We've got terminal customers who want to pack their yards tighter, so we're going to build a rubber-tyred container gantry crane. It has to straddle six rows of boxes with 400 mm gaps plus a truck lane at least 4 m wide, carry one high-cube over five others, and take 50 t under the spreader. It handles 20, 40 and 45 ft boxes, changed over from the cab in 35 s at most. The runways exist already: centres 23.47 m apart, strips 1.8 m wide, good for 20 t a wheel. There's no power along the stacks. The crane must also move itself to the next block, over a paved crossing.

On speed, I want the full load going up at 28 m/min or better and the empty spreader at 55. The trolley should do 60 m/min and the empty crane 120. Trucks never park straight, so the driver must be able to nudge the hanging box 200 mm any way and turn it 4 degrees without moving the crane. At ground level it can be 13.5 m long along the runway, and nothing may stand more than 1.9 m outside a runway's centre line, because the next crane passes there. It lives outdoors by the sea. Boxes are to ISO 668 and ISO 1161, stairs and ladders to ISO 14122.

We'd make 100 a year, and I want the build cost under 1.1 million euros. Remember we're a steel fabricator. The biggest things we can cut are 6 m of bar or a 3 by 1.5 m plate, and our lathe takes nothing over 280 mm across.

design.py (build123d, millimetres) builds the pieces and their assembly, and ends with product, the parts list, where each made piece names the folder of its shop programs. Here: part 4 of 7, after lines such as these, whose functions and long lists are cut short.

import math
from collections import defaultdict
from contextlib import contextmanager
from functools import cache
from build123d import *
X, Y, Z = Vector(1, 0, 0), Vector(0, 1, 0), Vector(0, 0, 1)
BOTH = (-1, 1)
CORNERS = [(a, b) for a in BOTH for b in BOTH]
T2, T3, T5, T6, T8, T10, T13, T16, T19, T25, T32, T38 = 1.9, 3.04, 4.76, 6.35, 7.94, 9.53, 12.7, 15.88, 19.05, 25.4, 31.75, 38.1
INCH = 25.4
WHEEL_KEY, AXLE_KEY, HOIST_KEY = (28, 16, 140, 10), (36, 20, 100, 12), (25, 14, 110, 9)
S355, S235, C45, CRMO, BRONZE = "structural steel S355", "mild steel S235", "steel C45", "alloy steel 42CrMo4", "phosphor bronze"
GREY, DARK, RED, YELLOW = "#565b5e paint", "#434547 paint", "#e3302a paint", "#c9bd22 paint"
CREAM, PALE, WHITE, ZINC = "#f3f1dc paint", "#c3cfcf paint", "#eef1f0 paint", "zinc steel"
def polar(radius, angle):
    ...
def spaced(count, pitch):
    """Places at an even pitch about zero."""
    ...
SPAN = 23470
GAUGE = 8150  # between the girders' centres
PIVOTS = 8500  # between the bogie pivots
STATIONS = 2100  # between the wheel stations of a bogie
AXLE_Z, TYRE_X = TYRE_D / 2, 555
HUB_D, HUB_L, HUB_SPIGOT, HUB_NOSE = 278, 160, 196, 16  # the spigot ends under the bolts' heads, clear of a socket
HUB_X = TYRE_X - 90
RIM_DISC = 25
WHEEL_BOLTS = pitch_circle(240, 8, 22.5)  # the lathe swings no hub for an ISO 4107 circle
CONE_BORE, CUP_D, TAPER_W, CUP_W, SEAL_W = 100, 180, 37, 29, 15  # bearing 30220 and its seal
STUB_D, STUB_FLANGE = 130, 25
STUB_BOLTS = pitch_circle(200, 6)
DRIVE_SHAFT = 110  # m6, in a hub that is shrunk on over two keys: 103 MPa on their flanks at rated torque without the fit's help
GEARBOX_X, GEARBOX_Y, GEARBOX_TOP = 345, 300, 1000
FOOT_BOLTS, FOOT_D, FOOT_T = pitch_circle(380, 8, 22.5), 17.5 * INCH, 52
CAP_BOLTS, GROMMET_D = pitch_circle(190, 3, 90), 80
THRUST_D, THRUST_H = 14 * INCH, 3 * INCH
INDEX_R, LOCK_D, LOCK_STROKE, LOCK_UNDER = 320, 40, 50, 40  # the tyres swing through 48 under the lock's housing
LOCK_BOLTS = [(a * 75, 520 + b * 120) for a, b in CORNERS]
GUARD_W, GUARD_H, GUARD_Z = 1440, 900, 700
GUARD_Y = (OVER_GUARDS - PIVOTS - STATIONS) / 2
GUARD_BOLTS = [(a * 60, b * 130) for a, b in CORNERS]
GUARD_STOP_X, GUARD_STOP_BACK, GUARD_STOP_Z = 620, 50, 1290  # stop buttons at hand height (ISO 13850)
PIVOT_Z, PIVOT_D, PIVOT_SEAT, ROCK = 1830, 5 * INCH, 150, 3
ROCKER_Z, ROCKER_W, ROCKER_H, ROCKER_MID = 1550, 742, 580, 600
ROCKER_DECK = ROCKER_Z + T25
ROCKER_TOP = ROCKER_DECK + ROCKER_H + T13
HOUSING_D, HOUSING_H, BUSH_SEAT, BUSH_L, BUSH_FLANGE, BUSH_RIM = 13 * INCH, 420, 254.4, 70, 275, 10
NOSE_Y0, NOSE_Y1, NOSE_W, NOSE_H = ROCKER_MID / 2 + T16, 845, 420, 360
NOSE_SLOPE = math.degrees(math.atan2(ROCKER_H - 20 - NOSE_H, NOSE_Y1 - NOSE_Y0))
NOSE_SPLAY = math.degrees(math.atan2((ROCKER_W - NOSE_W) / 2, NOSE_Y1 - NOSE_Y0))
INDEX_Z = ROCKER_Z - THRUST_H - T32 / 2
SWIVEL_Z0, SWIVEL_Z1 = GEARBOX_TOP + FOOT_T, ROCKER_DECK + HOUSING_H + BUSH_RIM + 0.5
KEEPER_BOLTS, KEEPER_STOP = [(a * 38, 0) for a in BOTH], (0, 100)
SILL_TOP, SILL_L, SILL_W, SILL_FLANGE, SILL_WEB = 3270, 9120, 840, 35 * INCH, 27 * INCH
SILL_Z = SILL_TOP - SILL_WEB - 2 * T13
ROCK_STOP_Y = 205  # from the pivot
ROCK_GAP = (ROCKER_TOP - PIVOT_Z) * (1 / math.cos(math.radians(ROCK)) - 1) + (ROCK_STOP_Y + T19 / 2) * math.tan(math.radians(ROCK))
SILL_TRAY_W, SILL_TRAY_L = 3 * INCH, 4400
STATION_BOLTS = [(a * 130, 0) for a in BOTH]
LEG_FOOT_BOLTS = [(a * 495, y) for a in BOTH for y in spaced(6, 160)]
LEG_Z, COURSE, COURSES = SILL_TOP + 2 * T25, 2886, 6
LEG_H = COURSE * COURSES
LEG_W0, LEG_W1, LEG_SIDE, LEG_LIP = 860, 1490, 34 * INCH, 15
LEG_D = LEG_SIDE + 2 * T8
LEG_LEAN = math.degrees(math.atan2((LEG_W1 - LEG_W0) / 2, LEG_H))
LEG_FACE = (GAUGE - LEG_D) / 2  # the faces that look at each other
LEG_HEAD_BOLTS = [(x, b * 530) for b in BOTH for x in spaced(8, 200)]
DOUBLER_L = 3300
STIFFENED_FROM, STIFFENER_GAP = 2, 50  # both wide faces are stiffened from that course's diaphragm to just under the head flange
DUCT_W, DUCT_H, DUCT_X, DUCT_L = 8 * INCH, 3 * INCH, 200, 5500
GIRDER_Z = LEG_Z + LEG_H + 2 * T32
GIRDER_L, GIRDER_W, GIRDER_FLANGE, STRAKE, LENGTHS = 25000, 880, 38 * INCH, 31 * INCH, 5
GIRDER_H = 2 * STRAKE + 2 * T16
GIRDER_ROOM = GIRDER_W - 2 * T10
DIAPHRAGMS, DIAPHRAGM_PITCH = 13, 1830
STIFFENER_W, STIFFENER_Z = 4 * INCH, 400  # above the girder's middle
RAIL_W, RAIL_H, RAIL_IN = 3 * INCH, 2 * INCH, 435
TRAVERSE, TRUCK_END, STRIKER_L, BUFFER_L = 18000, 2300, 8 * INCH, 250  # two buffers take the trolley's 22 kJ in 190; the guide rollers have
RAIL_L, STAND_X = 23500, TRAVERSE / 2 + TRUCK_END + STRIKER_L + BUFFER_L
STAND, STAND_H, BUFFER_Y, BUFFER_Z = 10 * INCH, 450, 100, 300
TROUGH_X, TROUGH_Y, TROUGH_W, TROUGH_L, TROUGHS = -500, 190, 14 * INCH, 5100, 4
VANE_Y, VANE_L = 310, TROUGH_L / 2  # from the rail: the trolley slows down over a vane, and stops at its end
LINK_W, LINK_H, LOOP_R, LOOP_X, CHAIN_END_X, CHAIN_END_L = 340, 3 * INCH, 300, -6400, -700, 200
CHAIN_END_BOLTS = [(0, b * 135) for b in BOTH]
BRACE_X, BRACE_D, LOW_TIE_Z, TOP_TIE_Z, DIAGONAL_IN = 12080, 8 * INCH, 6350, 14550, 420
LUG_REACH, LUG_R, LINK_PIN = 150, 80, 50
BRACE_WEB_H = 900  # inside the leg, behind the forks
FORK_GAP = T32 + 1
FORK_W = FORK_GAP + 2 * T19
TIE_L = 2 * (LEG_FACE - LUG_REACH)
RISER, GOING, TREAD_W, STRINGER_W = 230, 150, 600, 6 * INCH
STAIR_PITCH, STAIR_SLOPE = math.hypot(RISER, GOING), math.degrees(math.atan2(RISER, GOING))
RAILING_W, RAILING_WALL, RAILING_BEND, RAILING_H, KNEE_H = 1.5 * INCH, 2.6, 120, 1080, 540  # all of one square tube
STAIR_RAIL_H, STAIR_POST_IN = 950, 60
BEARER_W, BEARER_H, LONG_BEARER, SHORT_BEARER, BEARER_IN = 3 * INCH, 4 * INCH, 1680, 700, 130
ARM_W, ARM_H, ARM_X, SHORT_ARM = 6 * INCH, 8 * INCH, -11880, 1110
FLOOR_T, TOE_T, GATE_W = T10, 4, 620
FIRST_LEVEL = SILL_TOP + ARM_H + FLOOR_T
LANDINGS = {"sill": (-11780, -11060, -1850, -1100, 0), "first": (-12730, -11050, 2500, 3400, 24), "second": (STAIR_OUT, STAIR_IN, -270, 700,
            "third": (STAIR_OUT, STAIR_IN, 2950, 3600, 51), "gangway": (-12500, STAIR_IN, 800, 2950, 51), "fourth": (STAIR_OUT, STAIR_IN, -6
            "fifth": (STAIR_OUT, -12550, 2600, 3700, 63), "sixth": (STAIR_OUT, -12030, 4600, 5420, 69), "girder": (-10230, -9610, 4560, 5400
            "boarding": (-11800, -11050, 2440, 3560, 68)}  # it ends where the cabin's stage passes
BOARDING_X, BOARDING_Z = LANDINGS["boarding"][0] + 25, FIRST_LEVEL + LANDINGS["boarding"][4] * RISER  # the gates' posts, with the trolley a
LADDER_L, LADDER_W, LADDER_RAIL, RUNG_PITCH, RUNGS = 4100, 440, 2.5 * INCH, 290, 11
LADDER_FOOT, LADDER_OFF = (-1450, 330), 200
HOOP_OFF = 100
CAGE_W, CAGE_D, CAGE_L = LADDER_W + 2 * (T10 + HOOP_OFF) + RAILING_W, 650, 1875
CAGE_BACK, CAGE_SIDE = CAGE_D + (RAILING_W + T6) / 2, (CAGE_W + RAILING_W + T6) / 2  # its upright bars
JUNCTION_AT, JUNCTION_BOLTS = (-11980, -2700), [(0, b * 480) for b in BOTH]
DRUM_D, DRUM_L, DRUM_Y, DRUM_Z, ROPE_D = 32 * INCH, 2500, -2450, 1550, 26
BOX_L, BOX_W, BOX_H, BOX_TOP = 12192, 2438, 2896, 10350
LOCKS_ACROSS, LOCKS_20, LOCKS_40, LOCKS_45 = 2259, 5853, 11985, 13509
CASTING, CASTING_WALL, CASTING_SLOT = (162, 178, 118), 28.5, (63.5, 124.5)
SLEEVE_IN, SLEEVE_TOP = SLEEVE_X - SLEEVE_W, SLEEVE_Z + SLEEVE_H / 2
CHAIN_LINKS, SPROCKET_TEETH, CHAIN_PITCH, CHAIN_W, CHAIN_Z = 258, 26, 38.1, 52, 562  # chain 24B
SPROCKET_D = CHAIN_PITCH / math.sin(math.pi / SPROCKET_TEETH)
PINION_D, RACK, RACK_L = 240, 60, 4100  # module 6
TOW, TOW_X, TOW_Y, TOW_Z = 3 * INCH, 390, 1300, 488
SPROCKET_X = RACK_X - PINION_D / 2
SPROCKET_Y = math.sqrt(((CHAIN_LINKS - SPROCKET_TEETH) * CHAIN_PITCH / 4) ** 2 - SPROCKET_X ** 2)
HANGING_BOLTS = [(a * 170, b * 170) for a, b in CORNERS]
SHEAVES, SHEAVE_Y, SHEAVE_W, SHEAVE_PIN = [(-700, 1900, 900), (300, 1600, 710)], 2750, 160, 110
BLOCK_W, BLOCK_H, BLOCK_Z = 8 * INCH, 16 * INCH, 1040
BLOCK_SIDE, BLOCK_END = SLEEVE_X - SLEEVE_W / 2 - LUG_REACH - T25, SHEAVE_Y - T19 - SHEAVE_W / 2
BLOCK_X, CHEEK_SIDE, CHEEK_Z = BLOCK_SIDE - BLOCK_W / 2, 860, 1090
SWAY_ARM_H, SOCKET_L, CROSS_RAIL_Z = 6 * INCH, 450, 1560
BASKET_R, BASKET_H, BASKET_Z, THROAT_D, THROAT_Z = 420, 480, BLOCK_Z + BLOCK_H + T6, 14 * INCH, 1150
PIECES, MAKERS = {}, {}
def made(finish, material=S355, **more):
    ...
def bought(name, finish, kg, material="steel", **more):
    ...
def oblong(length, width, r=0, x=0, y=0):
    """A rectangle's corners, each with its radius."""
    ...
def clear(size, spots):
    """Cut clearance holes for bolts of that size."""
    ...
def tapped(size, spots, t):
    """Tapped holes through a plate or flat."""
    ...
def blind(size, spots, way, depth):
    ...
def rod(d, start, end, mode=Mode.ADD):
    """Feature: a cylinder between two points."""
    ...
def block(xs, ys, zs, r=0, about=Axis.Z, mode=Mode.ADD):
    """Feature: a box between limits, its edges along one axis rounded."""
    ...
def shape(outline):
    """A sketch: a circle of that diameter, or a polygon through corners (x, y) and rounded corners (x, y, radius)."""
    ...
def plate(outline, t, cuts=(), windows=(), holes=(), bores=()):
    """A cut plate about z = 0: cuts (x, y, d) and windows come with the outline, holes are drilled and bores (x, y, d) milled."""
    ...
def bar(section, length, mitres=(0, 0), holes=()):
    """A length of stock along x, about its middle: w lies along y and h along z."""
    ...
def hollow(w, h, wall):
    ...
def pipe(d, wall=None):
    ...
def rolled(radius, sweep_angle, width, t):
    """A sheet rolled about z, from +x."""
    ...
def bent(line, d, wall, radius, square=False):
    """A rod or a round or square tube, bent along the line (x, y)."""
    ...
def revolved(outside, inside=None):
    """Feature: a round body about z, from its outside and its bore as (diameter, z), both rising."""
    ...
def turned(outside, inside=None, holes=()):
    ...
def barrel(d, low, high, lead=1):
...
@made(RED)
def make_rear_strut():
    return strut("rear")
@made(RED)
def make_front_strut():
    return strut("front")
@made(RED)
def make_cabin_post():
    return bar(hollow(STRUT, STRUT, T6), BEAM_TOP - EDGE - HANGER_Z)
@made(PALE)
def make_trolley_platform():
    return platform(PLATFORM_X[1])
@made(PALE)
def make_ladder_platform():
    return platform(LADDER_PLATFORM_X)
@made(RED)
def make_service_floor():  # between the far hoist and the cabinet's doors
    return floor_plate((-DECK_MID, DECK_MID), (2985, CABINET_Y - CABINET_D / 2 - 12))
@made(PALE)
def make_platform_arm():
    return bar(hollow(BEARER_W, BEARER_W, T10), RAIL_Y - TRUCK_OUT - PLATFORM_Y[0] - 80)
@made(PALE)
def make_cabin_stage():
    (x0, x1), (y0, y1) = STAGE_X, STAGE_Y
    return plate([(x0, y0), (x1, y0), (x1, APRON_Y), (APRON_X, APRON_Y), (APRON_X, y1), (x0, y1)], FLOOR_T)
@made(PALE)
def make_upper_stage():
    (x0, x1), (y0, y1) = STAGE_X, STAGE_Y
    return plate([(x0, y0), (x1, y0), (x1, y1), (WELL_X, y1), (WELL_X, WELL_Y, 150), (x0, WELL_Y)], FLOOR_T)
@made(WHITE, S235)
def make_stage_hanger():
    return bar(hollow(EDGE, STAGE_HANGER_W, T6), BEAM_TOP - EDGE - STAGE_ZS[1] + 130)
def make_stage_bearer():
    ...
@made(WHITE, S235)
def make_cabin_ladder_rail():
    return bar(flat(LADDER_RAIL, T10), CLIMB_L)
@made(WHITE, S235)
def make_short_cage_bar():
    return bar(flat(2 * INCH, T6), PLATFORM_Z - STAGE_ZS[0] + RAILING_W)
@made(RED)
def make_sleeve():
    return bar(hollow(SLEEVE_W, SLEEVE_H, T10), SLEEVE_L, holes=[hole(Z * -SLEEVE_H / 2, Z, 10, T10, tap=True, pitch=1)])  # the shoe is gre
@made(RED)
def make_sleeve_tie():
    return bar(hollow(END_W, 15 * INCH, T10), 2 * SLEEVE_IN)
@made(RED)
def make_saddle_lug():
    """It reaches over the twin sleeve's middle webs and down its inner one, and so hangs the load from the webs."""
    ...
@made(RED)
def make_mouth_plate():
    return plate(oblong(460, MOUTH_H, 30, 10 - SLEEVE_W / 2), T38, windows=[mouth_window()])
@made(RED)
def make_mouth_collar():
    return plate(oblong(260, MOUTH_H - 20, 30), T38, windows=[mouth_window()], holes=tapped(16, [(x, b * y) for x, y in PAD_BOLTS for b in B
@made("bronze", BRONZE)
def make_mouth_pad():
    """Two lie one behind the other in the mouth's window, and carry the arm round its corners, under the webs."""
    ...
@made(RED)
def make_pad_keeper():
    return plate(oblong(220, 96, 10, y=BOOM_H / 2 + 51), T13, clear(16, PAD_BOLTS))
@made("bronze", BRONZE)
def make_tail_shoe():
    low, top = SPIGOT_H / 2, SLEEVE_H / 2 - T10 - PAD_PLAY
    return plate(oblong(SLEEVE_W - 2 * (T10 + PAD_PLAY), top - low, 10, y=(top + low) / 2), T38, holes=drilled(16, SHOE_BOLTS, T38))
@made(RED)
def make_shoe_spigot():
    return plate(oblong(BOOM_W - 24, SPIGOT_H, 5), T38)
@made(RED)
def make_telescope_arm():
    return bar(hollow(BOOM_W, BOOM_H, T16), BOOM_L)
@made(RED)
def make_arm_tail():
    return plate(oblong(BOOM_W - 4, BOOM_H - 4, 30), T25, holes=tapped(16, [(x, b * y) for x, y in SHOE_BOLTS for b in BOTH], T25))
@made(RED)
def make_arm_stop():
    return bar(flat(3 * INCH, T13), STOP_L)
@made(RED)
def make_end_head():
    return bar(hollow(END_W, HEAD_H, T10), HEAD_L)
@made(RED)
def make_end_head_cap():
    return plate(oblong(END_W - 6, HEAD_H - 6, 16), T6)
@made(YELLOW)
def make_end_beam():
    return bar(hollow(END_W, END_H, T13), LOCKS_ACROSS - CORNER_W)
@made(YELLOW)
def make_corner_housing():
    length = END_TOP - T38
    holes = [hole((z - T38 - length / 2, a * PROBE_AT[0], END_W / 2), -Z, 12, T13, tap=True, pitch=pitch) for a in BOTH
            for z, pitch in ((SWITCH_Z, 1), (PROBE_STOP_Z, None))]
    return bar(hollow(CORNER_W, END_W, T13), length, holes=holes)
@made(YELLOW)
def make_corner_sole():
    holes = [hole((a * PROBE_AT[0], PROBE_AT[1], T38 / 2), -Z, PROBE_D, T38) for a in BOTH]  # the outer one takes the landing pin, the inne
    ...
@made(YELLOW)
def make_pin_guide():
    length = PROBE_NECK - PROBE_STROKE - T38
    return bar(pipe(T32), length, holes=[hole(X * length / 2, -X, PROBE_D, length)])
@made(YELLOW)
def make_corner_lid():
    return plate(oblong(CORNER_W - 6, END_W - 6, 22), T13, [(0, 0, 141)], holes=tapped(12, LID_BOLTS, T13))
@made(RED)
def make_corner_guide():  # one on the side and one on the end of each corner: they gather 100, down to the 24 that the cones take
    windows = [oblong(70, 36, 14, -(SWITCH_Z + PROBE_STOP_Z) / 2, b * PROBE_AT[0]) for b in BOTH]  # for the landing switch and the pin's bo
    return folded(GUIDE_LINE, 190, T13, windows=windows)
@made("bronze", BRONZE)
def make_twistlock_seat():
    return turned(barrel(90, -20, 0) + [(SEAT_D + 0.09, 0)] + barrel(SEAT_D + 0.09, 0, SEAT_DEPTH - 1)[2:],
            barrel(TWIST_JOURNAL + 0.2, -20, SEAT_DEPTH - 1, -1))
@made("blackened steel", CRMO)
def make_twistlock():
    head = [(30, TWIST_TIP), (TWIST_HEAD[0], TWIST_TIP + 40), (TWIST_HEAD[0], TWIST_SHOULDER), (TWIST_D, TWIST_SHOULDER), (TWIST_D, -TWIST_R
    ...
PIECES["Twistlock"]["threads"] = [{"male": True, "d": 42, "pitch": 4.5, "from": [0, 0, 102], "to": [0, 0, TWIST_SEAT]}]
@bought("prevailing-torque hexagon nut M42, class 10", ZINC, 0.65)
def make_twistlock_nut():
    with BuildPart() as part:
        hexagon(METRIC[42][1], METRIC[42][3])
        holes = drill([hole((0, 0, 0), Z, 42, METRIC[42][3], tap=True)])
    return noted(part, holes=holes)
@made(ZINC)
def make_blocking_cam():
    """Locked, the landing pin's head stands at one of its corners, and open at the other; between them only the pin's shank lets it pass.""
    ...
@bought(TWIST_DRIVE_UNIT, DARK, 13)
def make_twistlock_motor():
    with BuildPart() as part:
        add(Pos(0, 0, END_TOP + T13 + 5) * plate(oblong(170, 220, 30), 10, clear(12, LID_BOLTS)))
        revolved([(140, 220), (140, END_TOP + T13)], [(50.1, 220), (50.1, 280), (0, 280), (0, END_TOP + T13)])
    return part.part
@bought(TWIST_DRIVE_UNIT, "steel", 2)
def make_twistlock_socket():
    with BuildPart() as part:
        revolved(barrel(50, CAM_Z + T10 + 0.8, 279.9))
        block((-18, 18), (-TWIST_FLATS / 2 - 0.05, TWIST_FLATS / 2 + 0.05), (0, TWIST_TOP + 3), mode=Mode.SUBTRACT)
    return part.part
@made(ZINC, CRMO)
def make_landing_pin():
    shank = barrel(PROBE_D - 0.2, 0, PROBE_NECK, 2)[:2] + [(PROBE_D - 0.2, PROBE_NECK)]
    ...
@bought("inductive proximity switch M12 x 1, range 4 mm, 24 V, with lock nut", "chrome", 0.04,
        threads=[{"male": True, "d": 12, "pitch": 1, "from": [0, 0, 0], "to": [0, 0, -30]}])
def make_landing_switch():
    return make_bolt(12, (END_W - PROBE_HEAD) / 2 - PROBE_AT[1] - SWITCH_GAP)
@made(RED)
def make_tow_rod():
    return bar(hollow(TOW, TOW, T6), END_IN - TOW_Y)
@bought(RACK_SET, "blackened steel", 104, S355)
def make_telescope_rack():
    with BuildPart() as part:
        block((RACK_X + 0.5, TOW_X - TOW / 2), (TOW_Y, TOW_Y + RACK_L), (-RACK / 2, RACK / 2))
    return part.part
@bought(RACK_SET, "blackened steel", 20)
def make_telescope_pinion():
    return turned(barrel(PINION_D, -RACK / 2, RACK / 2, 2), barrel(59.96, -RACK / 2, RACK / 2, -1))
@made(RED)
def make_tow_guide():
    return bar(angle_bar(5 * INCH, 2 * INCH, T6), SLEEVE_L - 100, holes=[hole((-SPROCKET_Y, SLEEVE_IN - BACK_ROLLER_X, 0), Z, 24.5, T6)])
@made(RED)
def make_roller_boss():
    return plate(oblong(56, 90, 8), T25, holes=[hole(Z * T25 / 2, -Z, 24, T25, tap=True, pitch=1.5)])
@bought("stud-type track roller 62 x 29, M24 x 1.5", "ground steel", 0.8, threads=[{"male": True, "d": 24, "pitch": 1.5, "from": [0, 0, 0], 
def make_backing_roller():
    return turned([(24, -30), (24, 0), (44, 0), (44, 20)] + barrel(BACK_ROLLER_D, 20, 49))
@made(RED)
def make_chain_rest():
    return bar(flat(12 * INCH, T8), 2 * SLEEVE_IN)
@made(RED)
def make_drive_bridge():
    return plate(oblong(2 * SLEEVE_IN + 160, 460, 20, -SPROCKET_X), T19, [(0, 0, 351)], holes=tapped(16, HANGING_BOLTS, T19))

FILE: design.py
def hanging_unit(d, spigot, flange):
    """A unit that hangs by its flange through a bridge, with its shaft downward."""
    top = SLEEVE_TOP + T19
    with BuildPart() as part:
        add(Pos(0, 0, top + 6) * flange)
        revolved([(d, CHAIN_Z + 50), (d, top - 20), (spigot, top - 20), (spigot, top)],
                [(60.1, CHAIN_Z + 50), (60.1, CHAIN_Z + 200), (0, CHAIN_Z + 200), (0, top)])
    return part.part


def sprocket():
    root, tip = SPROCKET_D / 2 - 13, SPROCKET_D / 2 + 12
    with BuildPart() as part:
        teeth = [polar(r, (k + share) * 360 / SPROCKET_TEETH) for k in range(SPROCKET_TEETH) for r, share in ((root, -0.2), (root, 0.2), (tip, 0.5))]
        add(Pos(0, 0, CHAIN_Z) * plate(teeth, 22))
        rod(60, Z * (TOW_Z - RACK / 2), Z * (CHAIN_Z + 199.9))
    return part.part


@bought("helical gearbox motor 400 V 5.5 kW, 140:1, with brake, multiturn absolute encoder and sprocket 24B, 26 teeth", DARK, 120)
def make_telescope_gearmotor():
    return hanging_unit(290, 350, plate(oblong(390, 390, 20), 12, clear(16, HANGING_BOLTS)))


@bought("helical gearbox motor 400 V 5.5 kW, 140:1, with brake, multiturn absolute encoder and sprocket 24B, 26 teeth", "steel", 17)
def make_drive_sprocket():
    return sprocket()


@bought("flanged take-up unit with sprocket 24B, 26 teeth", DARK, 40)
def make_idler_unit():
    return hanging_unit(130, 300, plate(oblong(390, 420, 20), 12, windows=[oblong(17, 40, 8, x, y) for x, y in HANGING_BOLTS]))  # its slots set the chain's slack


@bought("flanged take-up unit with sprocket 24B, 26 teeth", "steel", 17)
def make_idler_sprocket():
    return sprocket()


@bought(f"roller chain 24B-1, {CHAIN_LINKS} links, with connecting link", "blackened steel", 70)
def make_telescope_chain():  # drawn as a band, without its links
    with BuildPart() as part:
        for grow, half, mode in ((17, CHAIN_W / 2, Mode.ADD), (-12.9, CHAIN_W / 2, Mode.SUBTRACT), (12.2, 11.2, Mode.SUBTRACT)):
            with BuildSketch():
                SlotCenterPoint((0, 0), (SPROCKET_X, SPROCKET_Y), SPROCKET_D + 2 * grow)
            extrude(amount=half, both=True, mode=mode)
    return part.part


@made(RED)
def make_box_seat():
    return plate(oblong(640, 300, 20), T16, holes=tapped(12, [(a * 290, 0) for a in BOTH], T16))


@bought("spreader control box 400 V: telescope inverter, four reversing starters, 24 V 5 A supply, remote I/O, three lamps", RED, 35)
def make_spreader_box():
    with BuildPart() as part:
        add(Pos(0, 0, 3) * plate(oblong(620, 280), 6, clear(12, [(a * 290, 0) for a in BOTH])))
        block((-260, 260), (-140, 140), (6, 240), 15)
        for x in spaced(3, 160):
            rod(110, (x, 0, 240), (x, 0, 300))
    return part.part


@made(RED)
def make_headblock_beam():
    return bar(hollow(BLOCK_W, BLOCK_H, T16), 2 * BLOCK_END)


@made(RED)
def make_eye_doubler():
    return plate(oblong(260, BLOCK_H - 24, 20), T25)


@made(RED)
def make_headblock_eye():
    """A bracket as deep as the beam."""
    top = BLOCK_Z + BLOCK_H - SLEEVE_TOP - LUG_REACH - 20
    return plate([(-LUG_REACH, -LUG_R - 5), (LUG_R, -LUG_R - 5, LUG_R - 5), (LUG_R, LUG_R - 15, LUG_R - 5), (-LUG_REACH, top)], T32, bores=[(0, 0, LINK_PIN)])


@made(RED)
def make_sway_arm():
    return bar(hollow(BLOCK_W, SWAY_ARM_H, T16), CHEEK_SIDE - BLOCK_SIDE)


@made(RED)
def make_sheave_cheek():
    (x0, z0, d0), (x1, z1, d1) = SHEAVES
    ear = lambda x, z: [(x + 115, z), (x + 95, z + 115, 85), (x - 95, z + 115, 85), (x - 115, z)]
    side, keel = CHEEK_SIDE, [(BLOCK_SIDE + 12, BLOCK_Z - 10), (BLOCK_SIDE + 30, CHEEK_Z), (CHEEK_SIDE, CHEEK_Z)]
    outline = [*((-x, z) for x, z in keel[::-1]), *keel, (side, 1320, 40), (x1 + d1 / 2 + 20, 1400), (x1 + d1 / 2 + 20, z1), *ear(x1, z1),
            (x0 + d0 / 2 - 100, z1),
               (x0 + d0 / 2 + 20, z0), *ear(x0, z0), (x0 - d0 / 2 - 20, z0), (x0 - d0 / 2 + 40, z0 - 250), (-side, 1400)]
    return plate(outline, T19, bores=[(x, z, SHEAVE_PIN + 0.3) for x, z, _ in SHEAVES])


@made(RED)
def make_cheek_spacer():
    return bar(hollow(BLOCK_W, 4 * INCH, T13), SHEAVE_W)


def sheave(d):
    """A rope sheave about z with its groove, web and hub."""
    half = [(90.05, 70), (130, 70), (130, 10), (d / 2 - 45, 10), (d / 2 - 25, 32), (d / 2 + 28, 36), (d / 2 + 28, 27), (d / 2 - ROPE_D / 2 + 5, 12),
            (d / 2 - ROPE_D / 2, 4)]
    with BuildPart() as part:
        revolve(Plane.XZ * shape(half + [(r, -z) for r, z in half[::-1]]), Axis.Z)
    return part.part


SHEAVE_UNIT = "rope sheave for 26 mm rope, hardened groove, with sealed double-row roller bearing"


@bought(SHEAVE_UNIT, "#4b4f50 paint", 160)
def make_high_sheave():
    return sheave(SHEAVES[0][2])


@bought(SHEAVE_UNIT, "#4b4f50 paint", 110)
def make_low_sheave():
    return sheave(SHEAVES[1][2])


@bought(SHEAVE_UNIT, "ground steel", 18)
def make_sheave_bearing():
    w = SHEAVE_W / 2
    return turned([(200, -w), (200, -70.1), (180, -70.1), (180, 70.1), (200, 70.1), (200, w)], barrel(SHEAVE_PIN, -w, w, -2))


@made(RED, CRMO)
def make_sheave_pin():
    d, length = SHEAVE_PIN - 0.08, SHEAVE_W + 2 * T19 - 0.2
    return turned(barrel(135, -15, 0) + [(d, 0)] + barrel(d, 0, length, 2)[2:], holes=blind(24, [(0, 0, length)], -Z, 46))


@made(RED)
def make_headblock_deck():
    return plate(oblong(2 * BASKET_R + 30, 2900, 20), T6, [(0, 0, GROMMET_D)])


@made(RED, S235)
def make_basket_shell():
    return rolled(BASKET_R, 359.9, BASKET_H, T3)


@made(RED, S235)
def make_basket_rod():
    outer, inner = BASKET_R - T16 / 2, (THROAT_D + T16) / 2
    return bent([(outer, BASKET_H - 120), (outer, BASKET_H + 100), (inner, THROAT_Z - 100), (inner, THROAT_Z + 40)], T16, 0, 60)


@made(RED, S235)
def make_basket_throat():
    return bar(pipe(THROAT_D, T6), 90)


def wedge_socket(half):
    with BuildPart() as part:
        add(lug(T32))
        extrude(shape([(-LUG_REACH, -LUG_R), (-LUG_REACH, LUG_R), (-SOCKET_L, half), (-SOCKET_L, -half)]), amount=half, both=True)
    return part.part


@bought("wedge socket for 26 mm rope with load cell, 24 V", ZINC, 24)
def make_rope_anchor():
    return wedge_socket(35)


@bought("wedge socket for 18 mm rope", ZINC, 16)
def make_sway_socket():
    return wedge_socket(24)


CONTAINER = "ISO 40 ft high-cube container"


@bought(CONTAINER, "#4c5153 paint", 3840, prop=True)
def make_container():
    x, y = BOX_W / 2, BOX_L / 2
    ribs = lambda count, pitch, high, low: [(middle + share * pitch, level) for middle in spaced(count, pitch)
            for share, level in ((-0.37, high), (-0.13, low), (0.13, low), (0.37, high))]
    with BuildPart() as part:
        block((5 - x, x - 5), (5 - y, y - 5), (12 - BOX_H, -6))
        block((50 - x, x - 50), (90 - y, y - 60), (170 - BOX_H, -130), mode=Mode.SUBTRACT)
        for a in BOTH:  # corrugated sides and roof
            wave = ribs(42, 278, x - 8, x - 44)
            extrude(Plane.XY.offset(170 - BOX_H) * shape([(a * u, v) for v, u in wave + [(wave[-1][0], x), (wave[0][0], x)]]), amount=BOX_H - 250,
                    mode=Mode.SUBTRACT)
        wave = ribs(42, 278, -8, -30)
        extrude(Plane.YZ * shape(wave + [(wave[-1][0], 0), (wave[0][0], 0)]), amount=x - 110, both=True, mode=Mode.SUBTRACT)
        block((110 - x, x - 110), (-y, 50 - y), (160 - BOX_H, -130), mode=Mode.SUBTRACT)  # the doors
        block((-8, 8), (-y, 70 - y), (160 - BOX_H, -130), mode=Mode.SUBTRACT)
        for a, z in ((a, z) for a in BOTH for z in spaced(4, 560)):
            block((a * 80, a * (x - 190)), (-y, 75 - y), (z - BOX_H / 2 - 90, z - BOX_H / 2 + 90), mode=Mode.SUBTRACT)
        for a, b in CORNERS:
            for z in (-CASTING[2], -BOX_H):
                block((a * x, a * (x - CASTING[0])), (b * y, b * (y - CASTING[1])), (z, z + CASTING[2]))
            lock = Vector(a * LOCKS_ACROSS / 2, b * LOCKS_40 / 2)
            extrude(shape(oblong(*CASTING_SLOT, 31, lock.X, lock.Y)), amount=-CASTING_WALL, mode=Mode.SUBTRACT)
            rod(126, lock - Z * CASTING_WALL, lock - Z * 100, Mode.SUBTRACT)
    return part.part


@bought(CONTAINER, WHITE, 15, prop=True)
def make_door_bar():
    with BuildPart() as part:
        rod(36, (0, -25, 170 - BOX_H), (0, -25, -140))
        for z in spaced(4, 560):
            block((-45, 45), (-40, 0), (z + 280 - BOX_H / 2 - 25, z + 280 - BOX_H / 2 + 25))
        block((-170, 170), (-46, -30), (560 - BOX_H, 600 - BOX_H))
    return part.part


# ---------------------------------------------------------------- Erection: places, joins and order

PLACES, BODIES = defaultdict(list), defaultdict(list, portal=[])
JOINS, ORDER, JOINTS, STOPS, COUPLES, DRIVES, CABLES, WHEELS = ([] for _ in range(8))
SITES = [{"frame": Location(), "body": "portal", "steps": ORDER}]


def on(origin, u=X, v=Y):
    """A place whose x and y lie along u and v."""
    return Location(Plane(Vector(origin), x_dir=u, z_dir=Vector(u).cross(Vector(v))))


def along(origin, axis=Z, u=None):
    """A place whose z lies along the axis."""
    return Location(Plane(Vector(origin), x_dir=u or (Y if abs(axis.X) > 0.9 else X), z_dir=axis))


def point(p):
    return [round(v, 3) for v in (SITES[-1]["frame"] * Pos(Vector(p))).position]


def heading(v):
    frame = SITES[-1]["frame"]
    return [round(c, 6) for c in (frame * Pos(Vector(v))).position - frame.position]


@contextmanager
def within(place=Location(), body=None, group=None, way=Z, travel=400, **more):
    """What follows is given from that place and belongs to that body; a group is built aside and then brought in."""
    outer = SITES[-1]
    steps = [] if group else outer["steps"]
    SITES.append({"frame": outer["frame"] * place, "body": body or outer["body"], "steps": steps})
    yield
    if group:
        outer["steps"].append({"group": group, "steps": steps})
        step(["@" + group], way, travel, outer["steps"], **more)
    SITES.pop()


def copy(title, place, body=None):
    PLACES[title].append(SITES[-1]["frame"] * place)
    name = f"{title}-{len(PLACES[title])}"
    BODIES[body or SITES[-1]["body"]].append(name)
    return name


def step(names, way, travel, steps=None, **more):
    """The way in: a direction, a list of moves from the place outward, or a word for what is wound in place."""
    how = {"in_place": way} if isinstance(way, str) else {"path": [heading(move) for move in way if move.length]} if isinstance(way,
            list) else {"from": heading(way), "travel": travel}
    (SITES[-1]["steps"] if steps is None else steps).append({"put": names, **how, **more})


def join(name, **joins):
    for how, others in joins.items():
        JOINS.extend([name, other, how] for other in ([others] if isinstance(others, str) else others))


def put(make, place, way=Z, travel=400, body=None, **joins):
    """One copy, brought in from that way and joined: weld=, press=, glue= name the other copies."""
    name = copy(make.title, place, body)
    step([name], way, travel)
    join(name, **joins)
    return name


def unit(fixed, moving, place, body, way=Z, travel=400):
    """The two parts of a bought unit; the second belongs to the body named."""
    names = [copy(fixed.title, place), copy(moving.title, place, body)]
    step(names, way, travel)
    return names


def run(make, places, way=Z, travel=400, onto=()):
    """Lengths butt-welded end to end, each also welded to its neighbour in the rows onto."""
    names = []
    for k, place in enumerate(places):
        names.append(put(make, place, way, travel, weld=names[-1:] + [row[k] for row in onto]))
    return names


def bolts(size, length, spots, way=Z, grip=None, body=None, then=()):
    """Bolts whose heads bear at the spots; with a grip, each has a nut; then: the way out of a closed place."""
    title = f"Bolt M{size}x{length}"
    PIECES[title] = {"bought": f"ISO4017 M{size}x{length}"}
    step([copy(title, along(spot, way), body) for spot in spots], [way * (length + 5), *then] if then else way, length + 5)
    if grip:
        nuts(size, [Vector(spot) - way * grip for spot in spots], -way, round(length - grip + 5), body)


def nuts(size, spots, way, travel, body=None, then=()):
    PIECES[f"Nut M{size}"] = {"bought": f"ISO4032 M{size}"}
    step([copy(f"Nut M{size}", along(spot, way), body) for spot in spots], [way * travel, *then] if then else way, travel)


def bolts_singly(size, length, spots, way=Z):
    """Bolts round a shaft or housing, which each find their own way there."""
    for spot in spots:
        bolts(size, length, [spot], way)


def joint(name, kind, parent, at, axis, moves=None, **more):
    JOINTS.append({"name": name, "type": kind, "on": parent, "moves": moves or name, "at": point(at), "axis": heading(axis), **more})


def drive(name, by, rated, peak, speed, **more):
    DRIVES.append({"joint": name, "by": by, "rated": rated, "peak": peak, "speed": speed, "brake": True, **more})


def copies(title, piece):
    return [place * piece for place in PLACES[title]]


def fit_wheel(name):
    """Cap, rim and tyre on a hub, from the middle of the axle with z outward."""
    face = HUB_X + HUB_L
    with within(body=name):
        with within(Pos(0, 0, TYRE_X), group=name + " with tyre"):
            tyre = put(make_tyre, Pos(), press=put(make_rim, Pos()))  # its air holds it on the rim, whose loose flange and lock ring follow it
        bolts(20, 60, [(x, y, face + RIM_DISC) for x, y in WHEEL_BOLTS])
        cap = put(make_hub_cap, Pos(0, 0, face + HUB_NOSE))
    WHEELS.append([name, tyre])
    return cap


def fit_end_plate(face):
    put(make_shaft_end_plate, Pos(0, 0, face + T13 / 2))
    bolts(24, 50, [(0, 0, face + T13)])


def build_station(n, rocker, outer, sense):
    """A driven and an idle wheel on one gearbox, under a swivel tube that turns in that sense."""
    turn, wheel, idler = f"turn {n}", f"wheel {n}", f"idler {n}"
    with within(body=turn, group=f"station {n}", way=-Z, travel=700):
        axle = along((0, 0, AXLE_Z), X)
        gearmotor = [copy(make_travel_gearmotor.title, Pos()), copy(make_travel_shaft.title, axle, wheel)]
        step(gearmotor, Z, 400)
        with within(group=f"swivel {n}"):
            foot = put(make_swivel_foot, on((0, 0, GEARBOX_TOP + FOOT_T / 2), Z, X))
            tube = put(make_swivel_tube, on((0, 0, (SWIVEL_Z0 + SWIVEL_Z1) / 2), Z, X), weld=foot)
            index = put(make_outer_index_plate if outer else make_inner_index_plate, on((0, 0, INDEX_Z), X * sense, Y), travel=700, weld=tube)
        for x, y in FOOT_BOLTS:
            bolts(24, 90, [(x, y, SWIVEL_Z0)], then=[X * math.copysign(600, x)])
        unit(make_thrust_rollers, make_thrust_washer, Pos(0, 0, ROCKER_Z - THRUST_H), rocker, travel=700)
        with within(axle, wheel):
            for a in BOTH:
                put(make_key, on((0, 0, 0), X * a, Y * a) * key_place(DRIVE_SHAFT, HUB_X + HUB_L / 2, WHEEL_KEY), X * a)
            driven = put(make_driven_hub, Pos(0, 0, HUB_X), press=gearmotor[1])
            fit_end_plate(HUB_X + HUB_L)
            join(fit_wheel(wheel), press=driven)
        with within(along((0, 0, AXLE_Z), -X)):
            put(make_stub_axle, Pos(0, 0, GEARBOX_X))
            bolts(20, 60, [(x, y, GEARBOX_X + STUB_FLANGE) for x, y in STUB_BOLTS])
            with within(Pos(0, 0, HUB_X), idler, f"idle hub {n}"):
                idle = put(make_idle_hub, Pos())
                join(unit(make_bearing_cup, make_bearing_cone, along(Z * (SEAL_W + TAPER_W), -Z), turn, -Z)[0], press=idle)
                put(make_cone_spacer, Pos(), body=turn)
                join(unit(make_bearing_cup, make_bearing_cone, Pos(0, 0, HUB_L - TAPER_W), turn)[0], press=idle)
                put(make_hub_seal, Pos(), -Z, press=idle)
            fit_end_plate(HUB_X + HUB_L)
            join(fit_wheel(idler), press=idle)
        if outer:
            with within(on((0, -GEARBOX_Y, GUARD_Z), X, Z)):
                reach = GUARD_Y - GEARBOX_Y - T10
                with within(group=f"guard {n}"):
                    foot = put(make_guard_foot, Pos(0, 0, T13 / 2))
                    arms = [put(make_guard_arm, on((a * 150, 0, (T13 + reach) / 2), Z, X), weld=foot) for a in BOTH]
                    guard = put(make_guard_plate, Pos(0, 0, reach + T10 / 2), weld=arms)
                    for a in BOTH:
                        seat = Vector(a * GUARD_STOP_X, GUARD_STOP_Z - GUARD_Z, reach - GUARD_STOP_BACK)
                        put(make_button_seat, on(seat, Z, Y), -Z, weld=guard)
                        put(make_stop_button, along(seat + X * a * T6 / 2, X * a), X * a)
                        nuts(12, [seat - X * a * T6 / 2], X * -a, 300)
                    put(make_obstacle_sensor, along((0, 250, reach), -Z), -Z)
                    bolts(8, 14, [(a * 60, 250, reach - 6) for a in BOTH], -Z)
                bolts(16, 40, [(x, y, T13) for x, y in GUARD_BOLTS])
    cap = put(make_swivel_cap, Pos(0, 0, SWIVEL_Z1 + T13 / 2), body=turn)
    put(make_small_grommet, Pos(0, 0, SWIVEL_Z1 + T13), body=turn, press=cap)
    bolts(12, 30, [(x, y, SWIVEL_Z1 + T13) for x, y in CAP_BOLTS], body=turn)
    lock = unit(make_lock_actuator, make_lock_bolt, Pos(), f"lock {n}", Y, 60)
    bolts_singly(16, 40, [(x, y, ROCKER_Z - 16) for x, y in LOCK_BOLTS], -Z)

    joint(f"lock {n}", "slide", rocker, (0, 400, INDEX_Z), Y, range=[0, LOCK_STROKE])
    joint(turn, "hinge", rocker, (0, 0, ROCKER_Z), Z * sense, range=[0, 90], after={f"lock {n}": LOCK_STROKE}, holds_by=[lock[1], index])  # with the lock drawn, the driven tyre rolls the station round
    STOPS.extend({"joint": turn, "at": at, "between": [index, lock[0]]} for at in (0, 90))
    forward = -X * heading(X)[0]
    joint(wheel, "hinge", turn, (TYRE_X, 0, AXLE_Z), forward)
    joint(idler, "hinge", turn, (-TYRE_X, 0, AXLE_Z), forward)
    drive(f"lock {n}", lock, 1500, 2500, 25)
    drive(wheel, gearmotor, 5700, 11400, 188)  # 97 Nm x 63 x 0.94; 135 m/min


def build_bogie(n, side, end):
    rocker = f"rocker {n}"
    with within(Pos(side * SPAN / 2, end * PIVOTS / 2, 0), rocker, f"bogie {n}"):
        joint(rocker, "hinge", "portal", (0, 0, PIVOT_Z), X, range=[-ROCK, ROCK], holds_by="load")  # the ground under its two stations sets it
        floor = put(make_rocker_floor, Pos(0, 0, ROCKER_Z + T25 / 2))
        cheeks = [put(make_rocker_cheek, on((a * (ROCKER_W - T38) / 2, 0, PIVOT_Z), Y, Z), weld=floor) for a in BOTH]
        housings, bulkheads = [], []
        for half in (0, 180):
            with within(Rot(0, 0, half)):
                middle = (NOSE_Y0 + NOSE_Y1) / 2
                bulkheads.append(put(make_rocker_bulkhead, on((0, NOSE_Y0 - T16 / 2, ROCKER_DECK + ROCKER_H / 2), X, Z), travel=700, weld=[floor, *cheeks]))
                housings.append(put(make_swivel_housing, on((0, STATIONS / 2, ROCKER_DECK + HOUSING_H / 2), Z, X), weld=floor))
                tip = put(make_nose_end, on((0, NOSE_Y1 + T16 / 2, ROCKER_DECK + NOSE_H / 2 + 10), X, Z), travel=700, weld=floor)
                sides = [put(make_nose_side, on((a * ((ROCKER_W + NOSE_W) / 4 - 25), middle, ROCKER_DECK), (*polar(1, 90 + a * NOSE_SPLAY), 0), Z),
                        travel=700, weld=[floor, bulkheads[-1], tip]) for a in BOTH]
                top = ROCKER_DECK + (ROCKER_H - 20 + NOSE_H) / 2 + T16 / 2 / math.cos(math.radians(NOSE_SLOPE))
                put(make_nose_top, on((0, middle, top), X, (0, *polar(1, -NOSE_SLOPE))), weld=[*sides, bulkheads[-1], tip])
                put(make_housing_collar, Pos(0, STATIONS / 2, ROCKER_DECK + NOSE_H + 20 + T19 / 2), weld=[tip, housings[-1]])
        put(make_rocker_cover, Pos(0, 0, ROCKER_DECK + ROCKER_H + T13 / 2), weld=cheeks + bulkheads)
        for a, cheek in zip(BOTH, cheeks):
            put(make_pivot_bush, along((a * ROCKER_W / 2, 0, PIVOT_Z), X * -a), X * a, press=cheek)
        for k, (b, housing) in enumerate(zip((1, -1), housings)):
            with within(on((0, b * STATIONS / 2, 0), X * -b, Y * -b)):
                put(make_grease_nipple, along((0, -HOUSING_D / 2, ROCKER_DECK + HOUSING_H / 2), -Y), -Y)
                put(make_swivel_bush, Pos(0, 0, ROCKER_DECK), -Z, press=housing)
                put(make_swivel_bush, along((0, 0, ROCKER_DECK + HOUSING_H), -Z), press=housing)
                build_station(2 * n - 1 + k, rocker, b == end, side * end)


def weld_fork(pin, out, axis, base, make=make_fork_lug):
    """Two lugs that stand out from the base, round a pin along the axis."""
    return [put(make, on(Vector(pin) + axis * (a * (FORK_GAP + T19) / 2), out, axis.cross(out)), out, weld=base) for a in BOTH]


def fit_pin(pin, axis):
    """A headed pin through a fork, kept by a washer and a bolt."""
    with within(along(Vector(pin) - axis * FORK_W / 2, axis)):
        put(make_link_pin, Pos(), -Z, 100)
        put(make_pin_washer, Pos(0, 0, FORK_W + 0.2 + T6 / 2), travel=50)
        bolts(16, 40, [(0, 0, FORK_W + 0.2 + T6)])


def build_sill(side):
    halves, middle, stops = spaced(2, SILL_L / 2), (SILL_Z + SILL_TOP) / 2, [PIVOTS / 2 + a * ROCK_STOP_Y for a in BOTH]
    with within(Pos(side * SPAN / 2, 0, 0)):
        with within(group=f"{SIDES[side]} sill", travel=1000):
            low = run(make_sill_flange, [on((0, y, SILL_Z + T13 / 2), Y, X) for y in halves])
            inside = [[put(make, on((0, b * y, middle), X, Z), weld=flange)
                    for make, y in (*((make_sill_diaphragm, y) for y in (900, 2300, LEG_FACE, *stops)), (make_sill_end, SILL_L / 2 - 20))]
                    for b, flange in zip(BOTH, low)]
            webs = [run(make_sill_web, [on((a * (SILL_W - T13) / 2, y, middle), Y, Z) for y in halves], X * a, onto=[low, *zip(*inside)]) for a in BOTH]
            top = run(make_sill_flange, [on((0, y, SILL_TOP - T13 / 2), Y, X) for y in halves], onto=webs)
            for k, b in enumerate(BOTH):
                put(make_foot_flange, Pos(0, b * GAUGE / 2, SILL_TOP + T25 / 2), weld=top[k])
                lugs = [put(make_pivot_lug, on((a * (SILL_W - T38) / 2, b * PIVOTS / 2, PIVOT_Z), Y, Z), -Z, weld=low[k]) for a in BOTH]
                for y in stops:
                    put(make_rocker_stop, on((0, b * y, (SILL_Z + ROCKER_TOP + ROCK_GAP) / 2), X, Z), -Z, 1000, weld=[low[k], *lugs])
            with within(Pos(-side * SPAN / 2, 0, 0)):
                (weld_house_seats if side > 0 else weld_ground_access)(low, webs, top)
        for b in BOTH:
            put(make_pivot_pin, Pos(0, b * PIVOTS / 2, PIVOT_Z), X, 1000)
            for a in BOTH:
                with within(on((a * SILL_W / 2, b * PIVOTS / 2, PIVOT_Z), Y * a, Z)):
                    put(make_grease_nipple, Pos())
                    put(make_keeper_plate, Pos(0, 0, T13 / 2))
                    bolts(16, 40, [(x, y, T13) for x, y in KEEPER_BOLTS + [KEEPER_STOP]])
            with within(on((0, b * (SILL_L / 2 - 20 + T10 / 2), middle), X * -b, Z)):
                put(make_corner_station, Pos())
                bolts(8, 14, [(x, y, 4) for x, y in STATION_BOLTS])


SIDES, ENDS = {-1: "stair-side", 1: "power-side"}, {-1: "near", 1: "far"}


def brace_pins(end):
    return [LOW_TIE_Z, TOP_TIE_Z, LOW_TIE_Z + DIAGONAL_IN if end > 0 else TOP_TIE_Z - DIAGONAL_IN]


def build_leg(side, end):
    foot = Pos(side * SPAN / 2, end * GAUGE / 2, LEG_Z)
    with within(group=f"{ENDS[end]} {SIDES[side]} leg"):
        with within(foot):
            def face(b, onto):
                names = []
                for k, make in enumerate(LEG_PLATES):
                    names.append(put(make, on((0, b * (LEG_D - T8) / 2, k * COURSE), Z, X), Y * b, weld=names[-1:] + [row[k // 2] for row in onto]))
                return names

            def stiffen(b):
                length = make_web_stiffener().sizes["length"]
                middles = [LEG_H - STIFFENER_GAP - length + z for z in spaced(2, length)]
                return run(make_web_stiffener, [on((0, b * (LEG_SIDE - STIFFENER_W) / 2, z), Z, Y) for z in middles], Y)

            faces, webs = {-1: face(-1, [])}, {}
            stiffeners = {-1: stiffen(-1)}
            inside = [put(make, Pos(0, 0, (k + 1) * COURSE - 100), Y, weld=faces[-1][k]) for k, make in enumerate(LEG_DIAPHRAGMS)]
            stiffeners[1] = stiffen(1)
            for z in (COURSE - 100 + (T6 + BRACE_WEB_H) / 2, 4 * COURSE - 100 - (T6 + BRACE_WEB_H) / 2):
                webs[put(make_brace_web, on((side * (BRACE_X - SPAN / 2), 0, z), Y, Z), Y)] = int(z // COURSE)
            for x, z in map(arm_root, LANDING_ARMS if side < 0 < end else ()):
                webs[put(make_arm_backing, on((x + SPAN / 2, 0, z - LEG_Z), Y, -X), Y)] = int((z - LEG_Z) // COURSE)
            sides = {}
            for a in BOTH:
                up, out = Vector(a * math.sin(math.radians(LEG_LEAN)), 0, math.cos(math.radians(LEG_LEAN))), Vector(a * math.cos(math.radians(LEG_LEAN)), 0,
                        -math.sin(math.radians(LEG_LEAN)))
                root, length = X * a * (LEG_W0 / 2 - LEG_LIP - T10 / 2), make_leg_side().sizes["length"]
                sides[a] = run(make_leg_side, [on(root + up * (k + 0.5) * length, up, out) for k in range(3)], X * a,
                        onto=[faces[-1][::2], faces[-1][1::2], inside[::2]])
                if a != side:
                    put(make_leg_doubler, on(root + up * (DOUBLER_L / 2 + 80) + out * (T10 + T13) / 2, up, Y), X * a, weld=sides[a][0])
            faces[1] = face(1, sides.values())
            for web, course in webs.items():
                join(web, weld=[row[course] for row in faces.values()])
            for b, row in stiffeners.items():
                for stiffener, k in zip(row, (STIFFENED_FROM - 1, STIFFENED_FROM + 1)):
                    join(stiffener, weld=faces[b][k:k + 3] + inside[k:k + 2])
            walls = [*faces.values(), *sides.values()]
            put(make_foot_flange, Pos(0, 0, -T25 / 2), -Z, weld=[row[0] for row in walls])
            put(make_head_flange, Pos(0, 0, LEG_H + T32 / 2), weld=[row[-1] for row in walls])
            if end < 0 or side > 0:
                run(make_cable_duct, [on((side * DUCT_X, end * (LEG_D / 2 + DUCT_H), LEG_H / 2 + z), Z, X * -end) for z in spaced(3, DUCT_L)], Y * end,
                        onto=[faces[end][::2], faces[end][1::2]])
            for a, z in ((side, 4400), (side, 11200), (side, 16300), (-side, 16300)):  # lifting lugs
                put(make_lifting_lug, on((a * (leg_width(z) / 2 - LEG_LIP), end * 250, z),
                        (a * math.cos(math.radians(LEG_LEAN)), 0, -math.sin(math.radians(LEG_LEAN))), Z), X * a, weld=sides[a][z // (2 * COURSE)])
        for z in brace_pins(end):
            weld_fork((side * BRACE_X, end * TIE_L / 2, z), Y * -end, X, faces[-end][int((z - LEG_Z) // COURSE)])
        if side < 0 < end:
            weld_landings(faces)
    with within(foot):
        bolts(24, 90, [(x, y, 0) for x, y in LEG_FOOT_BOLTS], grip=2 * T25)
    return faces


def fit_braces(side):
    for name, make, near, far in zip(("low tie", "top tie", "diagonal"), (make_half_tie, make_half_tie, make_half_diagonal), brace_pins(-1), brace_pins(1)):
        pins = Vector(side * BRACE_X, -TIE_L / 2, near), Vector(side * BRACE_X, TIE_L / 2, far)
        half, middle = (pins[1] - pins[0]).length / 2, (pins[0] + pins[1]) / 2
        swing = {"turn": {"at": point(middle), "axis": heading(X), "angle": -3}} if near != far else {}  # a tie drops into its forks, the diagonal swings in
        with within(group=f"{SIDES[side]} {name}", way=[Z * (0 if swing else 230), X * -side * 2000], **swing), within(on(middle, pins[1] - pins[0], Z)):
            for a, tube in zip(BOTH, run(make, [Pos(x, 0, 0) for x in spaced(2, make().sizes["length"])])):
                cap = put(make_brace_cap, on((a * (half - LUG_REACH - T16 / 2), 0, 0), Y, Z), X * a, weld=tube)
                put(make_eye, on((a * half, 0, 0), X * a, Y), X * a, weld=cap)
        for pin in pins:
            fit_pin(pin, X * -side)

def build_girder(end):
    lengths, middle = spaced(LENGTHS, GIRDER_L / LENGTHS), GIRDER_H / 2
    with within(on((0, end * GAUGE / 2, GIRDER_Z), X * end, Y * end)):
        with within(group=f"{ENDS[end]} girder"):
            low = run(make_girder_flange, [Pos(x, 0, T16 / 2) for x in lengths])
            inside = {x: put(make_girder_diaphragm, on((x, 0, middle), Y, Z), weld=low[length_at(x)]) for x in spaced(DIAPHRAGMS, DIAPHRAGM_PITCH)}
            stiffeners = {}
            for b in BOTH:
                for x, stiffener in zip(spaced(4, RAIL_L / 4),
                        run(make_web_stiffener, [Pos(x, b * (GIRDER_ROOM - STIFFENER_W) / 2, middle + STIFFENER_Z) for x in spaced(4, RAIL_L / 4)], Y * b)):
                    join(stiffener, weld=[name for at, name in inside.items() if abs(at - x) < RAIL_L / 8])
                    stiffeners[b, x] = stiffener
            inside |= {x: put(make_girder_end, on((x, 0, middle), Y, Z), weld=low[length_at(x)]) for x in spaced(2, GIRDER_L - 60)}
            webs = {}
            for b in BOTH:
                lower = run(make_girder_web, [on((x, b * (GIRDER_W - T10) / 2, middle - STRAKE / 2), X, Z) for x in lengths], Y * b, onto=[low])
                webs[b] = run(make_girder_web, [on((x, b * (GIRDER_W - T10) / 2, middle + STRAKE / 2), X, Z) for x in lengths], Y * b, onto=[lower])
                for x, name in inside.items():
                    join(name, weld=[lower[length_at(x)], webs[b][length_at(x)]])
            for (b, x), stiffener in stiffeners.items():
                join(stiffener, weld=[webs[b][length_at(x + s)] for s in spaced(2, RAIL_L / 4)])
            top = run(make_girder_flange, [Pos(x, 0, GIRDER_H - T16 / 2) for x in lengths], onto=webs.values())
            run(make_trolley_rail, [Pos(x, -RAIL_IN, GIRDER_H + RAIL_H / 2) for x in spaced(LENGTHS, RAIL_L / LENGTHS)], onto=[top])
            for a in BOTH:
                stand = Vector(a * (STAND_X + STAND / 2), BUFFER_Y - RAIL_IN, GIRDER_H)
                post = put(make_buffer_stand, on(stand + Z * STAND_H / 2, Z, X * -a), weld=top[length_at(stand.X)])
                put(make_stand_cap, Pos(stand + Z * (STAND_H + T6 / 2)), weld=post)
            if end > 0:
                fit_trough(top)
            fit_walkway(end, webs[1], top)
            for a in BOTH:
                put(make_buffer, along((a * STAND_X, BUFFER_Y - RAIL_IN, GIRDER_H + BUFFER_Z), X * -a), X * -a)
                put(make_head_flange, Pos(a * SPAN / 2, 0, -T32 / 2), -Z, weld=low[length_at(a * SPAN / 2)])
        bolts(24, 90, [(a * SPAN / 2 + x, y, 0) for a in BOTH for x, y in LEG_HEAD_BOLTS], grip=2 * T32)


def length_at(x):
    """Which of a girder's lengths lies at x."""
    return int((x / GIRDER_L + 0.5) * LENGTHS)


def fit_trough(top):
    """On the far girder: the limit switch's vanes, and the energy chain in its trough."""
    for a in BOTH:
        x = a * (TRAVERSE - VANE_L) / 2
        put(make_guide_angle, on((x, VANE_Y - RAIL_IN + INCH, GIRDER_H + RAIL_H), X, -Y), weld=[top[length_at(x + s)] for s in spaced(2, VANE_L)])
    with within(Pos(0, TROUGH_Y, GIRDER_H + 4)):
        middles = [TROUGH_X + x for x in spaced(TROUGHS, TROUGH_L)]
        troughs = run(make_cable_trough, [Pos(x, 0, -4) for x in middles], onto=[top, top[1:]])
        for b, (_, y) in zip(BOTH, CHAIN_END_BOLTS):
            for x, trough in zip(middles[2:], troughs[2:]):
                run(make_guide_angle, [on((x + s, b * (TROUGH_W / 2 - 4), LINK_H), X * b, Y * -b) for s in spaced(2, VANE_L)], onto=[[trough] * 2])
            put(make_chain_seat, Pos(CHAIN_END_X, y, T32 / 2), weld=troughs[1])
        put(make_energy_chain, Pos(CHAIN_END_X, 0, 0))
        bolts(12, 60, [(CHAIN_END_X + x, y, LINK_H) for x, y in CHAIN_END_BOLTS])


def weld_post(spot, out, floor):
    """A stanchion at that spot of the floor's edge; out points off the floor. Alone, it closes a gap beside a flight or gate."""
    return put(make_stanchion, on(Vector(spot) - out * 45, -out, Z), weld=floor)


def weld_railing(length, middle, out, floors, toe=True):
    """A railing on the floor's edge, whose middle is given."""
    way, middle = Z.cross(out), Vector(middle)
    floors = [floors] * 2 if isinstance(floors, str) else floors
    posts = [weld_post(middle + way * s, out, floor) for s, floor in zip(spaced(2, length // 2) if length > 800 else [0], floors)]
    put(RAILINGS[length], on(middle - out * 75, way, Z), [out * -25, Z * 620], weld=posts)
    strips = TOE_RUNS.get(length, [length]) if toe else []
    for k, strip in enumerate(strips):
        shift = sum(strips[:k]) + (strip - sum(strips)) / 2
        put(TOE_PLATES[strip], on(middle + way * shift - out * TOE_T / 2 + Z * 2 * INCH, way, Z), weld=floors[0])


def hang_flight(name, foot, way, risers, side=Z, floors=(FLOOR_T, FLOOR_T)):
    """A flight, welded and coated aside, hooked over both floors and bolted to them."""
    with within(on(foot, way, Z.cross(way))):
        ends = [(Vector(0, 0, 0), -X), (Vector(risers * GOING, 0, risers * RISER), X)]
        with within(group=name, way=[Z * 200, X * -60 * side.Z, Vector(0, side.dot(Z.cross(way)), side.Z) * 900]):
            each = risers if risers in STAIR_RAILS else risers // 2
            up, square = Vector(GOING, 0, RISER), Vector(-RISER, 0, GOING)
            starts = [up * k for k in range(0, risers, each)]
            middles = [up * (risers / 2 + s / STAIR_PITCH) - Z * 30 for s in spaced(len(starts), STRINGERS[risers]().sizes["length"])]
            beams = [run(STRINGERS[risers], [on(middle + Y * b * (TREAD_W + T8) / 2, up, square) for middle in middles]) for b in BOTH]
            for k in range(1, risers):
                put(make_tread, on(up * k, Y, X), weld=[row[k // each] for row in beams])
            for k, (edge, inward) in zip((0, -1), ends):
                put(make_stair_hook, on(edge + (Z - inward) * T8, Z.cross(inward), inward), inward, weld=[row[k] for row in beams])
            for b, row in zip(BOTH, beams):
                for start, beam in zip(starts, row):
                    beside = start + Y * b * (TREAD_W / 2 + T8 + RAILING_W / 2)
                    rail = put(STAIR_RAILS[each], on(beside, X, Z), Y * b, weld=beam)
                    if each in KNEE_RAILS:
                        put(KNEE_RAILS[each], on(beside + up * each / 2 + Z * STAIR_RAIL_H / 2, up, square), Y * b, weld=rail)
        for (edge, inward), t in zip(ends, floors):
            bolts(12, 30, [spot + Z * T8 for spot in hook_spots(edge, inward)], grip=T8 + t)


def weld_floor(name, bearers, railings, posts=()):
    """A landing's plate on its bearers, with railings (side, length, shift along that side) and single posts (side, shift)."""
    x0, x1, y0, y1, level = LANDINGS[name]
    middle = Vector((x0 + x1) / 2, (y0 + y1) / 2, FIRST_LEVEL + level * RISER)
    edge = lambda out, shift: middle + Vector(out.X * (x1 - x0) / 2 + abs(out.Y) * shift, out.Y * (y1 - y0) / 2 + abs(out.X) * shift)
    floor = put(LANDING_PLATES[name], Pos(middle - Z * FLOOR_T / 2), weld=bearers)
    for out, length, shift in railings:
        weld_railing(length, edge(out, shift), out, floor)
    for out, shift in posts:
        weld_post(edge(out, shift), out, floor)
    return floor


def under(name):
    """The height of the middle of a landing's bearers."""
    return FIRST_LEVEL + LANDINGS[name][4] * RISER - FLOOR_T - BEARER_H / 2


def arm_root(name):
    """The x and z at which a landing's arm meets the leg."""
    x0, x1 = LANDINGS[name][:2]
    return {"boarding": (x0 + x1) / 2, "sixth": x1 - 250}.get(name, ARM_X), under(name) - (BEARER_H + ARM_H) / 2


def weld_landings(faces):
    """The stair tower's landings, on arms that stand out from the far leg."""
    railings = {"first": [(-X, 700, -20), (X, 700, -20), (Y, 1400, 0)], "second": [(-X, 700, 0), (X, 700, 0), (-Y, 1400, 0)],
                "fourth": [(-X, 1200, -20), (X, 1200, 20), (-Y, 1400, 0)], "third": [(-X, 480, 0), (X, 480, 0), (Y, 1400, 0)],
                        "gangway": [(-X, 1900, 0), (X, 1900, 0)],
                "fifth": [(-X, 700, 0)], "boarding": [(X, 880, -80)], "sixth": [(-X, 480, 0), (Y, 1200, -60)]}
    posts = {"first": [(-Y, 0)], "second": [(Y, 670)], "third": [(-Y, 0)], "fourth": [(Y, 0)], "fifth": [(X, -480), (X, 480)],
             "boarding": [(-X, -410), (-X, -300)], "sixth": [(-Y, 130)]}
    for name, rails in railings.items():
        x0, x1, y0, y1, _ = LANDINGS[name]
        if name in LANDING_ARMS:
            b, (x, z) = (1 if y0 > GAUGE / 2 else -1), arm_root(name)
            y = GAUGE / 2 + b * (LEG_D + LANDING_ARMS[name]().sizes["length"]) / 2
            arm = put(LANDING_ARMS[name], on((x, y, z), Y, -X), Y * b, weld=faces[b][int((z - LEG_Z) // COURSE)])
        make = {"gangway": make_short_bearer, "boarding": make_short_bearer, "sixth": make_stage_bearer}.get(name, make_long_bearer)
        x = x0 + LONG_BEARER / 2 if make is make_long_bearer else (x0 + x1) / 2
        floor = weld_floor(name, [put(make, Pos(x, y, under(name)), weld=arm) for y in (y0 + BEARER_IN, y1 - BEARER_IN)], rails, posts.get(name, ()))
        if name == "boarding":
            put(make_boarding_gate, Pos(BOARDING_X, y0 + 20, BOARDING_Z), -Y, weld=floor)


def weld_ladder(name, rungs=RUNGS, rail=make_ladder_rail):
    """A ladder that stands on the origin, its rungs along y, brought in from +x; gives its rails and rungs."""
    with within(group=name, way=X):
        rails = [put(rail, on((0, b * (LADDER_W + T10) / 2, rail().sizes["length"] / 2), Z, X)) for b in BOTH]
        steps = [put(make_rung, on((0, 0, 50 + k * RUNG_PITCH), Y, X), X, weld=rails) for k in range(rungs)]
    return rails, steps


def weld_sill_ladder(name, stay, web):
    """A ladder from the ground, on four stays from a sill's web."""
    x = -(LADDER_RAIL + stay().sizes["length"]) / 2
    stays = [[put(stay, on((x, b * (LADDER_W + T10) / 2, z - LADDER_FOOT[1]), X, Z), X, weld=web) for z in (SILL_Z + 120, SILL_TOP - 120)] for b in BOTH]
    rails, rungs = weld_ladder(name)
    for rail, pair in zip(rails, stays):
        join(rail, weld=pair)
    return rails, rungs


def weld_hoop(z, rails, way=X, travel=400):
    """A hoop of the cage on a ladder's +x side."""
    spacers = [put(make_hoop_spacer, on((0, b * (LADDER_W / 2 + T10 + HOOP_OFF / 2), z), Y, X), way, travel, weld=rail) for b, rail in zip(BOTH, rails)]
    return put(make_cage_hoop, Pos(0, 0, z), way, travel, weld=spacers)


def weld_ground_access(low, webs, top):
    """The caged ladder up to the stair-side sill, the first step of the stairs, the cable tray and the seat of the junction cabinet."""
    x0, x1, y0, y1, _ = LANDINGS["sill"]
    weld_floor("sill", [put(make_step_bearer, Pos((x0 + x1) / 2, y, SILL_TOP + ARM_H / 2), weld=top[0]) for y in (y0 + BEARER_IN, y1 - BEARER_IN)],
            [(X, 480, -60)])
    run(make_sill_tray, [on((-(SPAN + SILL_W + SILL_TRAY_W) / 2, y, (SILL_Z + SILL_TOP) / 2 - 27), Y, -X) for y in spaced(2, SILL_TRAY_L)], -X, onto=webs[:1])
    with within(on((-(SPAN + SILL_W + LADDER_RAIL) / 2 - LADDER_OFF, *LADDER_FOOT), -X, -Y)):
        rails, _ = weld_sill_ladder("ground ladder", make_ladder_stay, webs[0][0])
        middle = LADDER_L - CAGE_L / 2
        hoops = [weld_hoop(middle + z, rails) for z in spaced(3, CAGE_L / 2 - 40)]
        for b in BOTH:
            put(make_cage_bar, on((CAGE_BACK, b * 130, middle), Z, Y), X, weld=hoops)
            put(make_cage_bar, on((300, b * CAGE_SIDE, middle), Z, X), Y * b, weld=hoops)
    put(make_junction_seat, Pos(*JUNCTION_AT, SILL_TOP + T32 / 2), weld=top[0])
